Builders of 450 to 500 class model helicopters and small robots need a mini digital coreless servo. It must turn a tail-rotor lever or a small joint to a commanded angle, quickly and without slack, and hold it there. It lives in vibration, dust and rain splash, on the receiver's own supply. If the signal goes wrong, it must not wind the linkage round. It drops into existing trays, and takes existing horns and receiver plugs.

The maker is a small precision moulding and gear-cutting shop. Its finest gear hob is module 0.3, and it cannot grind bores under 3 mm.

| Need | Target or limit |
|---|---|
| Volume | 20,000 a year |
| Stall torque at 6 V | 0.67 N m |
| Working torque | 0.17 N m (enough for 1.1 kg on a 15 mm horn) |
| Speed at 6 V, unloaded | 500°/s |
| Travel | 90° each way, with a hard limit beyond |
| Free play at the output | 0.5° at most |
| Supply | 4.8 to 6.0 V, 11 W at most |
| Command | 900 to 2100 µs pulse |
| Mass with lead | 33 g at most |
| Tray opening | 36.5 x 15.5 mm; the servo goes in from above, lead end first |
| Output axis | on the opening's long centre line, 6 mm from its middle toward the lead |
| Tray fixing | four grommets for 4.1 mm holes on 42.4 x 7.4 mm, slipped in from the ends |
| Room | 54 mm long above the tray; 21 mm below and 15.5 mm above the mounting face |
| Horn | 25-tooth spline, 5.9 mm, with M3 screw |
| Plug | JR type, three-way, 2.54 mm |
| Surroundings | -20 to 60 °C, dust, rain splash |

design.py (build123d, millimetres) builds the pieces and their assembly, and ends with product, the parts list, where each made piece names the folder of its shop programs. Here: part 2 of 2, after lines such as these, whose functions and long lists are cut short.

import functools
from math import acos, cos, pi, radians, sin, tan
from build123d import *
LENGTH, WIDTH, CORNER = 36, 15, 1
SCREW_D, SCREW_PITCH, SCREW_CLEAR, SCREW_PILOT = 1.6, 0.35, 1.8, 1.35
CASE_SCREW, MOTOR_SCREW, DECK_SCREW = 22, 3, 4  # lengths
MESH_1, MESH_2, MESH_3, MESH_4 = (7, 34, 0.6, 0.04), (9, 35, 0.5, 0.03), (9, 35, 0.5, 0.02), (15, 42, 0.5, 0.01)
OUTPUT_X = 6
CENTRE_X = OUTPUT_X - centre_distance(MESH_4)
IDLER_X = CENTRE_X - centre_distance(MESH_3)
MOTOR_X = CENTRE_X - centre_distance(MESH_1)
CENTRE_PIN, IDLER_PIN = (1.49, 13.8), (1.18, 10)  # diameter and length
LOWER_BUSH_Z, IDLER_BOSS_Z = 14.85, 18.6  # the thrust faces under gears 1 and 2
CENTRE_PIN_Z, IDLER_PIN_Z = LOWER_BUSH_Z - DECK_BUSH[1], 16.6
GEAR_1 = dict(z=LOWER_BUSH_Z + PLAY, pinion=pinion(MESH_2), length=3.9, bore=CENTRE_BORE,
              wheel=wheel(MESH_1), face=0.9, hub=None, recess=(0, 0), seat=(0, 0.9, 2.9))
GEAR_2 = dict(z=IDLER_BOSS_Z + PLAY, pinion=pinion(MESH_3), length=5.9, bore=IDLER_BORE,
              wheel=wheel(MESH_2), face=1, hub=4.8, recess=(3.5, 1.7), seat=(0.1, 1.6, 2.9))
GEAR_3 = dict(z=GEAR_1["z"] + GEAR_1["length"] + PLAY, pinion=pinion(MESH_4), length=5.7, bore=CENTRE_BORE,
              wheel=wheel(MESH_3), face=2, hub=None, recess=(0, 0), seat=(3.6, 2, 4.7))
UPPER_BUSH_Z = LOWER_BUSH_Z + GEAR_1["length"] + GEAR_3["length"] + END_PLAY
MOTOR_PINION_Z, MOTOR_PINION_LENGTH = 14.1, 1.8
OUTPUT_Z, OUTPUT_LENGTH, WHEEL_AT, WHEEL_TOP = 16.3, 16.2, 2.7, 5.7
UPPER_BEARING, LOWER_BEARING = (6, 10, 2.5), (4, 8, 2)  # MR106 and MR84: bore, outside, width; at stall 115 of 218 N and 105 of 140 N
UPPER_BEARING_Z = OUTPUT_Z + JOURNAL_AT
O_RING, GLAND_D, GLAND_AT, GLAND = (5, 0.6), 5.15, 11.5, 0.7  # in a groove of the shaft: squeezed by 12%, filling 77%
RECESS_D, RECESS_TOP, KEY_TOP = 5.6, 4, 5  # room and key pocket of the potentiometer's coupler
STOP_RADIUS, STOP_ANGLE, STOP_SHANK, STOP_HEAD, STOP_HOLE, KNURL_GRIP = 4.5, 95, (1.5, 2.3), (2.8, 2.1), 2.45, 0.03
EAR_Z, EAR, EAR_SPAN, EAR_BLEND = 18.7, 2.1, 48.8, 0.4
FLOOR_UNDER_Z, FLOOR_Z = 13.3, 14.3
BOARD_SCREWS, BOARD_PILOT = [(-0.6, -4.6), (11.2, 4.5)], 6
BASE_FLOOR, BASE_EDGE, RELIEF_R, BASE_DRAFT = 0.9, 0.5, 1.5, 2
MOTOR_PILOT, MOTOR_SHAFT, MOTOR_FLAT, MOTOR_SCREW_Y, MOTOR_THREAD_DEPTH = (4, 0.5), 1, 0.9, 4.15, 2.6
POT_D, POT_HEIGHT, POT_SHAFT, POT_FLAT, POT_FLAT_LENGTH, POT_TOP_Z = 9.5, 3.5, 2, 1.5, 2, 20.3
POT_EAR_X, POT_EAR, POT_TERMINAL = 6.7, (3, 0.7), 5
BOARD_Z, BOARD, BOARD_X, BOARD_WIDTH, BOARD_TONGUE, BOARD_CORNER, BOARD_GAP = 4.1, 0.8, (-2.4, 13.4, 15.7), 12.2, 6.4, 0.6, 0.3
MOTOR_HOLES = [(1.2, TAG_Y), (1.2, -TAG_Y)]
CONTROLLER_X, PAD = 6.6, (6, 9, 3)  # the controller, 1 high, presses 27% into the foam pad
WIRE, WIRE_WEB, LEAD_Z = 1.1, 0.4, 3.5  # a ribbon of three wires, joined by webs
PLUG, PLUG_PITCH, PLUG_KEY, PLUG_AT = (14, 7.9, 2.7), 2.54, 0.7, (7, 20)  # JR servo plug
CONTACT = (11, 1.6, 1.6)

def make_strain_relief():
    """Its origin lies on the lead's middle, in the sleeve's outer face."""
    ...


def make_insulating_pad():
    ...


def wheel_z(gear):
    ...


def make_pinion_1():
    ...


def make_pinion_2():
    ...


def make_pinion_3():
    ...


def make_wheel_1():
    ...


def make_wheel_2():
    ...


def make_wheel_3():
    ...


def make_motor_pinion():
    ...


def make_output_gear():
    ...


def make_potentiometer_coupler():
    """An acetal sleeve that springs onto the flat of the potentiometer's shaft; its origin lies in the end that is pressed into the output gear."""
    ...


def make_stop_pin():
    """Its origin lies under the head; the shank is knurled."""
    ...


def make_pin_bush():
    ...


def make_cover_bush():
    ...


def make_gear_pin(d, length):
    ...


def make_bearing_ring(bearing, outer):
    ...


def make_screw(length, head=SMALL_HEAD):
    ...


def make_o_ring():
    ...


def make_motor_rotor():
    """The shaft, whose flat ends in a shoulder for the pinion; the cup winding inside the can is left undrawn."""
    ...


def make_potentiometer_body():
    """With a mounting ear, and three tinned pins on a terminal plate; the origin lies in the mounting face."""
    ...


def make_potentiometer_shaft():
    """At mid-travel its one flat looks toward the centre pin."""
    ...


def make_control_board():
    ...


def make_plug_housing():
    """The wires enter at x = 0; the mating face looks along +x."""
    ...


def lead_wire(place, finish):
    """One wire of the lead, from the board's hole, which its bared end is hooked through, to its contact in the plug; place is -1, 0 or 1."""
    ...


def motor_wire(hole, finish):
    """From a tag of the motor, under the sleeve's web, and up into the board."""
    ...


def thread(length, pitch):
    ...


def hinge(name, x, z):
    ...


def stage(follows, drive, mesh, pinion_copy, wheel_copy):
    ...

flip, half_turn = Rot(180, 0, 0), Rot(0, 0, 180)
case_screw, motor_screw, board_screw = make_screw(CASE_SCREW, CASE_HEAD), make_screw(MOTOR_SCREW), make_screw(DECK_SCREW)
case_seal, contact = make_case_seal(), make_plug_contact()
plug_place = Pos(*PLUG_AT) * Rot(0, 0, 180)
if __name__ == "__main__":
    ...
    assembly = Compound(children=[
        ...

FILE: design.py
        Pos(MOTOR_X, 0, FLOOR_UNDER_Z) * half_turn * make_motor_rotor(),  # Motor rotor-1
        *[Pos(MOTOR_X, y, FLOOR_Z) * motor_screw for y in (-MOTOR_SCREW_Y, MOTOR_SCREW_Y)],  # Motor screw
        Pos(MOTOR_X, 0, MOTOR_PINION_Z) * half_turn * make_motor_pinion(),  # Motor pinion-1
        Pos(CENTRE_X, 0, GEAR_1["z"]) * half_turn * make_pinion_1(),  # Pinion 1-1
        Pos(CENTRE_X, 0, wheel_z(GEAR_1)) * half_turn * make_wheel_1(),  # Wheel 1-1
        Pos(IDLER_X, 0, GEAR_2["z"]) * half_turn * make_pinion_2(),  # Pinion 2-1
        Pos(IDLER_X, 0, wheel_z(GEAR_2)) * half_turn * make_wheel_2(),  # Wheel 2-1
        Pos(CENTRE_X, 0, GEAR_3["z"]) * half_turn * make_pinion_3(),  # Pinion 3-1
        Pos(CENTRE_X, 0, wheel_z(GEAR_3)) * half_turn * make_wheel_3(),  # Wheel 3-1
        Pos(OUTPUT_X, 0, OUTPUT_Z) * make_output_gear(),  # Output gear-1
        Pos(OUTPUT_X + STOP_RADIUS, 0, OUTPUT_Z + WHEEL_TOP) * make_stop_pin(),  # Stop pin-1
        Pos(OUTPUT_X, 0, OUTPUT_Z + KEY_TOP) * make_potentiometer_coupler(),  # Potentiometer coupler-1
        Pos(CENTRE_X, 0, CENTRE_PIN_Z) * make_gear_pin(*CENTRE_PIN),  # Centre pin-1
        Pos(IDLER_X, 0, IDLER_PIN_Z) * make_gear_pin(*IDLER_PIN),  # Idler pin-1
        Pos(CENTRE_X, 0, LOWER_BUSH_Z) * make_pin_bush(),  # Pin bush-1
        Pos(CENTRE_X, 0, UPPER_BUSH_Z) * flip * make_cover_bush(),  # Cover bush-1
        Pos(OUTPUT_X, 0, OUTPUT_Z) * make_bearing_ring(LOWER_BEARING, False),  # Lower bearing inner ring-1
        Pos(OUTPUT_X, 0, OUTPUT_Z) * make_bearing_ring(LOWER_BEARING, True),  # Lower bearing outer ring-1
        Pos(OUTPUT_X, 0, UPPER_BEARING_Z) * make_bearing_ring(UPPER_BEARING, False),  # Upper bearing inner ring-1
        Pos(OUTPUT_X, 0, UPPER_BEARING_Z) * make_bearing_ring(UPPER_BEARING, True),  # Upper bearing outer ring-1
        Pos(OUTPUT_X, 0, OUTPUT_Z + GLAND_AT + GLAND / 2) * make_o_ring(),  # Shaft O-ring-1
        Pos(OUTPUT_X, 0, FLOOR_UNDER_Z) * make_potentiometer_body(),  # Potentiometer body-1
        Pos(OUTPUT_X, 0, FLOOR_UNDER_Z) * make_potentiometer_shaft(),  # Potentiometer shaft-1
        Pos(OUTPUT_X + POT_EAR_X, 0, FLOOR_UNDER_Z - POT_HEIGHT) * flip * make_screw(DECK_SCREW),  # Potentiometer screw-1
        Pos(0, 0, BOARD_Z) * make_control_board(),  # Control board-1
        *[Pos(x, y, BOARD_Z) * flip * board_screw for x, y in BOARD_SCREWS],  # Board screw
        Pos(CONTROLLER_X, 0, BASE_FLOOR) * make_insulating_pad(),  # Insulating pad-1
        Pos(LENGTH / 2, 0, LEAD_Z) * make_strain_relief(),  # Strain relief-1
        plug_place * make_plug_housing(),  # Plug housing-1
        *[plug_place * Pos(PLUG[0] - 1 - CONTACT[0], k * PLUG_PITCH, PLUG[2] / 2) * contact for k in (-1, 0, 1)],  # Plug contact
    ])

    motor = "coreless brushed DC motor 12 x 12, 1 mm shaft with flat, 6 V, 17200 rpm, stall 5.8 mNm at 1.8 A"
    potentiometer = "servo potentiometer 5 kOhm linear, 9.5 mm, 220 degrees, D shaft, board pins"
    lower_bearing, upper_bearing = "ball bearing MR84 4 x 8 x 2", "ball bearing MR106 6 x 10 x 2.5"
    plug = "JR servo plug, 3-way 2.54 mm, 6 V 3 A"
    deck_screw = {"bought": "thread-forming screw M1.6 x 4, JCIS pan head, cross recess", "material": "steel", "finish": "zinc steel", "threads": thread(DECK_SCREW, -SCREW_PITCH)}
    case_plastic = {"material": "PA6-GF30", "finish": "#1d1d21 plastic"}
    # The fastest wheel is titanium, for little inertia.
    # The loaded teeth are case-hardened steel; at stall the output's see 460 MPa at the root and 1550 MPa on the flank.
    gear_steel = {"material": "case-hardening steel 16MnCr5", "finish": "blackened steel"}

    product = {
        "name": "Mini digital coreless servo",
        "yearly": 20000,
        "pieces": {
            "Gear cover": {"folder": "gear_cover", **case_plastic},
            "Gear deck": {"folder": "gear_deck", **case_plastic},
            "Bottom cover": {"folder": "bottom_cover", **case_plastic},
            "Sleeve": {"folder": "sleeve", "material": "aluminium 6061-T6", "finish": "gold"},  # anodised and dyed gold, not plated
            "Label": {"folder": "label", "material": "PET", "finish": "#2f7fd0 plastic"},
            "Strain relief": {"folder": "strain_relief", "material": "rubber NBR", "finish": "black rubber"},
            "Insulating pad": {"folder": "insulating_pad", "material": "foam", "finish": "dark grey foam"},  # self-adhesive, as the label is
            "Output gear": {"folder": "output_gear", **gear_steel, "finish": "nickel"},
            "Wheel 1": {"folder": "wheel_1", "material": "titanium grade 2", "finish": "stainless steel"},
            **{f"Wheel {k}": {"folder": f"wheel_{k}", **gear_steel} for k in (2, 3)},
            **{f"Pinion {k}": {"folder": f"pinion_{k}", **gear_steel} for k in (1, 2, 3)},
            "Motor pinion": {"folder": "motor_pinion", "material": "brass C360", "finish": "brass"},
            "Pin bush": {"folder": "pin_bush", "material": "brass C360", "finish": "brass"},
            "Cover bush": {"folder": "cover_bush", "material": "brass C360", "finish": "brass"},
            "Potentiometer coupler": {"folder": "potentiometer_coupler", "material": "acetal (POM)", "finish": "white plastic"},
            "Stop pin": {"folder": "stop_pin", "material": "bolt steel 23MnB4", "finish": "blackened steel"},
            "Control board": {"folder": "control_board", "material": "FR4", "finish": "green plastic"},
            "Motor stator": {"bought": motor, "material": "steel", "finish": "nickel", "grams": 6.9,
                             "threads": [{"male": False, "d": SCREW_D, "pitch": SCREW_PITCH, "from": [0, y, 0], "to": [0, y, -MOTOR_THREAD_DEPTH]} for y in (-MOTOR_SCREW_Y, MOTOR_SCREW_Y)]},
            "Motor rotor": {"bought": motor, "material": "steel", "finish": "steel", "grams": 0.1},  # its winding is weighed with the stator
            "Potentiometer body": {"bought": potentiometer, "material": "PBT-GF30", "finish": "#2a5fa8 plastic", "grams": 0.6},
            "Potentiometer shaft": {"bought": potentiometer, "material": "stainless steel 303", "finish": "steel", "grams": 0.3},
            "Lower bearing inner ring": {"bought": lower_bearing, "material": "bearing steel 100Cr6", "finish": "steel", "grams": 0.11},
            "Lower bearing outer ring": {"bought": lower_bearing, "material": "bearing steel 100Cr6", "finish": "steel", "grams": 0.26},
            "Upper bearing inner ring": {"bought": upper_bearing, "material": "bearing steel 100Cr6", "finish": "steel", "grams": 0.18},
            "Upper bearing outer ring": {"bought": upper_bearing, "material": "bearing steel 100Cr6", "finish": "steel", "grams": 0.38},
            "Centre pin": {"bought": "hardened ground needle roller DIN 5402 1.5 x 13.8, gauge -8/-10 um", "material": "bearing steel 100Cr6", "finish": "steel"},
            "Idler pin": {"bought": "hardened ground precision pin 1.18 x 10", "material": "bearing steel 100Cr6", "finish": "steel"},
            "Case screw": {"bought": "thread-forming screw M1.6 x 22, JCIS pan head with sealing coat under it, cross recess", "material": "steel", "finish": "blackened steel", "threads": thread(CASE_SCREW, -SCREW_PITCH)},
            "Potentiometer screw": deck_screw,
            "Board screw": deck_screw,
            "Motor screw": {"bought": "machine screw M1.6 x 3, JCIS pan head, cross recess, locking patch", "material": "steel", "finish": "zinc steel", "threads": thread(MOTOR_SCREW, SCREW_PITCH)},
            "Shaft O-ring": {"bought": "O-ring 5 x 0.6 NBR", "material": "rubber NBR", "finish": "black rubber"},
            "Case seal": {"bought": "O-ring 29 x 0.4 silicone, 40 Shore A", "material": "silicone", "finish": "black rubber"},
            "Plug housing": {"bought": plug, "material": "PA6", "finish": "black plastic", "grams": 0.25},
            "Plug contact": {"bought": plug, "material": "phosphor bronze", "finish": "gold", "grams": 0.08},
        },
        "bodies": {
            "case": ["Gear deck-1"],
            "output": ["Output gear-1", "Stop pin-1", "Upper bearing inner ring-1", "Lower bearing outer ring-1", "Shaft O-ring-1",
                       "Potentiometer coupler-1", "Potentiometer shaft-1"],
            "gear 3": ["Pinion 3-1", "Wheel 3-1"],
            "gear 2": ["Pinion 2-1", "Wheel 2-1"],
            "gear 1": ["Pinion 1-1", "Wheel 1-1"],
            "rotor": ["Motor rotor-1", "Motor pinion-1"],
        },
        "joins": [
            *[[f"Pinion {k}-1", f"Wheel {k}-1", "press"] for k in (1, 2, 3)],  # the stub teeth carry the torque
            ["Motor pinion-1", "Motor rotor-1", "glue"],  # the flat drives it and retaining compound keeps it on: no force goes through the motor's bearings
            ["Stop pin-1", "Output gear-1", "press"],
            ["Potentiometer coupler-1", "Output gear-1", "press"],
            ["Potentiometer shaft-1", "Potentiometer coupler-1", "press"],
            ["Centre pin-1", "Pin bush-1", "press"],  # flush with the bush's underside
            ["Idler pin-1", "Gear deck-1", "press"],
            ["Pin bush-1", "Gear deck-1", "press"],
            ["Cover bush-1", "Gear cover-1", "press"],
            ["Lower bearing outer ring-1", "Output gear-1", "press"],
            ["Potentiometer body-1", "Control board-1", "solder"],  # by its three pins
            ["Label-1", "Gear cover-1", "glue"],
            ["Insulating pad-1", "Bottom cover-1", "glue"],
        ],
        "joints": [
            {**hinge("output", OUTPUT_X, UPPER_BEARING_Z), "range": [-STOP_ANGLE, STOP_ANGLE]},  # stop to stop; the controller uses 90 each way at most
            hinge("gear 3", CENTRE_X, GEAR_3["z"]),
            hinge("gear 2", IDLER_X, GEAR_2["z"]),
            hinge("gear 1", CENTRE_X, GEAR_1["z"]),
            hinge("rotor", MOTOR_X, FLOOR_UNDER_Z),
        ],
        "stops": [{"joint": "output", "at": side * STOP_ANGLE, "between": ["Stop pin-1", "Gear cover-1"]} for side in (-1, 1)],
        "couples": [  # 206 : 1 in all
            stage("gear 3", "output", MESH_4, "Pinion 3-1", "Output gear-1"),
            stage("gear 2", "gear 3", MESH_3, "Pinion 2-1", "Wheel 3-1"),
            stage("gear 1", "gear 2", MESH_2, "Pinion 1-1", "Wheel 2-1"),
            stage("rotor", "gear 1", MESH_1, "Motor pinion-1", "Wheel 1-1"),
        ],
        # At 6 V: 5.8 mNm x 206 x 0.56, the efficiency with little grease, = 0.67 N m at stall, a quarter of it for good; 17200 rpm / 206 = 500 degrees a second
        "drives": [{"joint": "output", "by": ["Motor stator-1", "Motor rotor-1"], "rated": 0.17, "peak": 0.67, "speed": 500, "brake": False}],
        # The load acts on the user's horn, 15 from the axis (0.16 N m); it is listed at the spline's end
        "tools": [{"on": "Output gear-1", "at": [OUTPUT_X, 0, OUTPUT_Z + OUTPUT_LENGTH], "payload_kg": 1.1}],
        # Rail VBAT: 4.8 to 6 V, 1.8 A at stall, from the receiver by the plug and the lead's red and black wires to J1.
        # Rail +3V3: 10 mA from regulator U2, for controller U1 and the potentiometer.
        # Command: the lead's white wire, 900 to 2100 us, to J1.3 and U1.
        # Motor: H-bridge Q1 to Q4 (2 A, set by its tracks), by two wires from J2. Potentiometer: U1's converter, by its own three pins in J3.
        # It has no brake, fan or stop button: taking the supply away stops it.
        "cables": [
            lead_wire(1, "black plastic"), lead_wire(0, "red plastic"), lead_wire(-1, "white plastic"),
            motor_wire(MOTOR_HOLES[0], "red plastic"), motor_wire(MOTOR_HOLES[1], "black plastic"),
        ],
        # Gears, pins and the O-ring are greased as they go in. The output gear, picked to suit the case, goes on at neutral, and the O-ring over a thimble on the spline.
        # The potentiometer's pins are soldered under the board before the sleeve goes on. The lead comes with its plug and is bonded into the
        # strain relief; it and the motor's wires are soldered at the sleeve's open mouth
        "order": [
            {"put": ["Gear deck-1"]},
            {"group": "centre pin", "steps": [{"put": ["Pin bush-1"]}, {"put": ["Centre pin-1"], "from": [0, 0, 1], "travel": 4}]},
            {"put": ["@centre pin"], "from": [0, 0, 1], "travel": 10},
            {"put": ["Idler pin-1"], "from": [0, 0, 1], "travel": 6},
            {"group": "motor", "steps": [{"put": ["Motor stator-1", "Motor rotor-1"]}, {"put": ["Motor pinion-1"], "from": [0, 0, 1], "travel": 5}]},
            {"put": ["@motor"], "from": [0, 0, -1], "travel": 15},
            {"put": ["Motor screw-1", "Motor screw-2"], "from": [0, 0, 1], "travel": 16},
            {"put": ["Potentiometer body-1", "Potentiometer shaft-1"], "from": [0, 0, -1], "travel": 22},
            {"put": ["Potentiometer screw-1"], "from": [0, 0, -1], "travel": 15},
            *[{"group": f"gear {k}", "steps": [{"put": [f"Wheel {k}-1"]}, {"put": [f"Pinion {k}-1"], "from": [0, 0, way], "travel": 8}]} for k, way in ((1, 1), (2, 1), (3, -1))],
            {"group": "output gear", "steps": [{"put": ["Output gear-1"]}, {"put": ["Stop pin-1"], "from": [0, 0, 1], "travel": 14},
                                               {"put": ["Potentiometer coupler-1"], "from": [0, 0, -1], "travel": 7},
                                               {"put": ["Lower bearing inner ring-1", "Lower bearing outer ring-1"], "from": [0, 0, -1], "travel": 5}]},
            *[{"put": [f"@{gear}"], "from": [0, 0, 1], "travel": 16} for gear in ("gear 1", "gear 2", "output gear", "gear 3")],
            {"put": ["Upper bearing inner ring-1", "Upper bearing outer ring-1"], "from": [0, 0, 1], "travel": 10},
            {"put": ["Shaft O-ring-1"], "from": [0, 0, 1], "travel": 7},
            {"put": ["Case seal-1"], "from": [0, 0, 1], "travel": 20},
            {"group": "cover", "steps": [{"put": ["Gear cover-1"]}, {"put": ["Cover bush-1"], "from": [0, 0, -1], "travel": 14}]},
            {"put": ["@cover"], "from": [0, 0, 1], "travel": 20},
            {"put": ["Control board-1"], "from": [0, 0, -1], "travel": 8},
            {"put": ["Board screw-1", "Board screw-2"], "from": [0, 0, -1], "travel": 10},
            {"put": ["Case seal-2"], "from": [0, 0, -1], "travel": 14},
            {"put": ["Sleeve-1"], "from": [0, 0, -1], "travel": 14},
            {"put": ["Strain relief-1"], "from": [0, 0, -1], "travel": 8},
            {"group": "bottom", "steps": [{"put": ["Bottom cover-1"]}, {"put": ["Insulating pad-1", "Case seal-3"], "from": [0, 0, 1], "travel": 6}]},
            {"put": ["@bottom"], "from": [0, 0, -1], "travel": 8},
            {"put": [f"Case screw-{k}" for k in (1, 2, 3, 4)], "from": [0, 0, -1], "travel": 26},
            {"put": ["Label-1"], "from": [0, 0, 1], "travel": 6},
            {"put": ["Plug housing-1", "Plug contact-1", "Plug contact-2", "Plug contact-3"], "from": [0, 0, 1], "travel": 35},
        ],
        "show": [
            {"move": {"output": 60}, "seconds": 1},
            {"move": {"output": -60}, "seconds": 1.4},
            {"move": {"output": 90}, "seconds": 1.4},
            {"move": {"output": -90}, "seconds": 1.4},
            {"move": {"output": 0}, "seconds": 0.8},
        ],
        "spec": {"grams": 26, "volts": 6, "watts": 11, "size": [EAR_SPAN, None, OUTPUT_Z + OUTPUT_LENGTH], "mates": [["Output gear-1", "M3"]],
                 "loads": [{"joint": "output", "newton_metres": 0.67}]},
    }
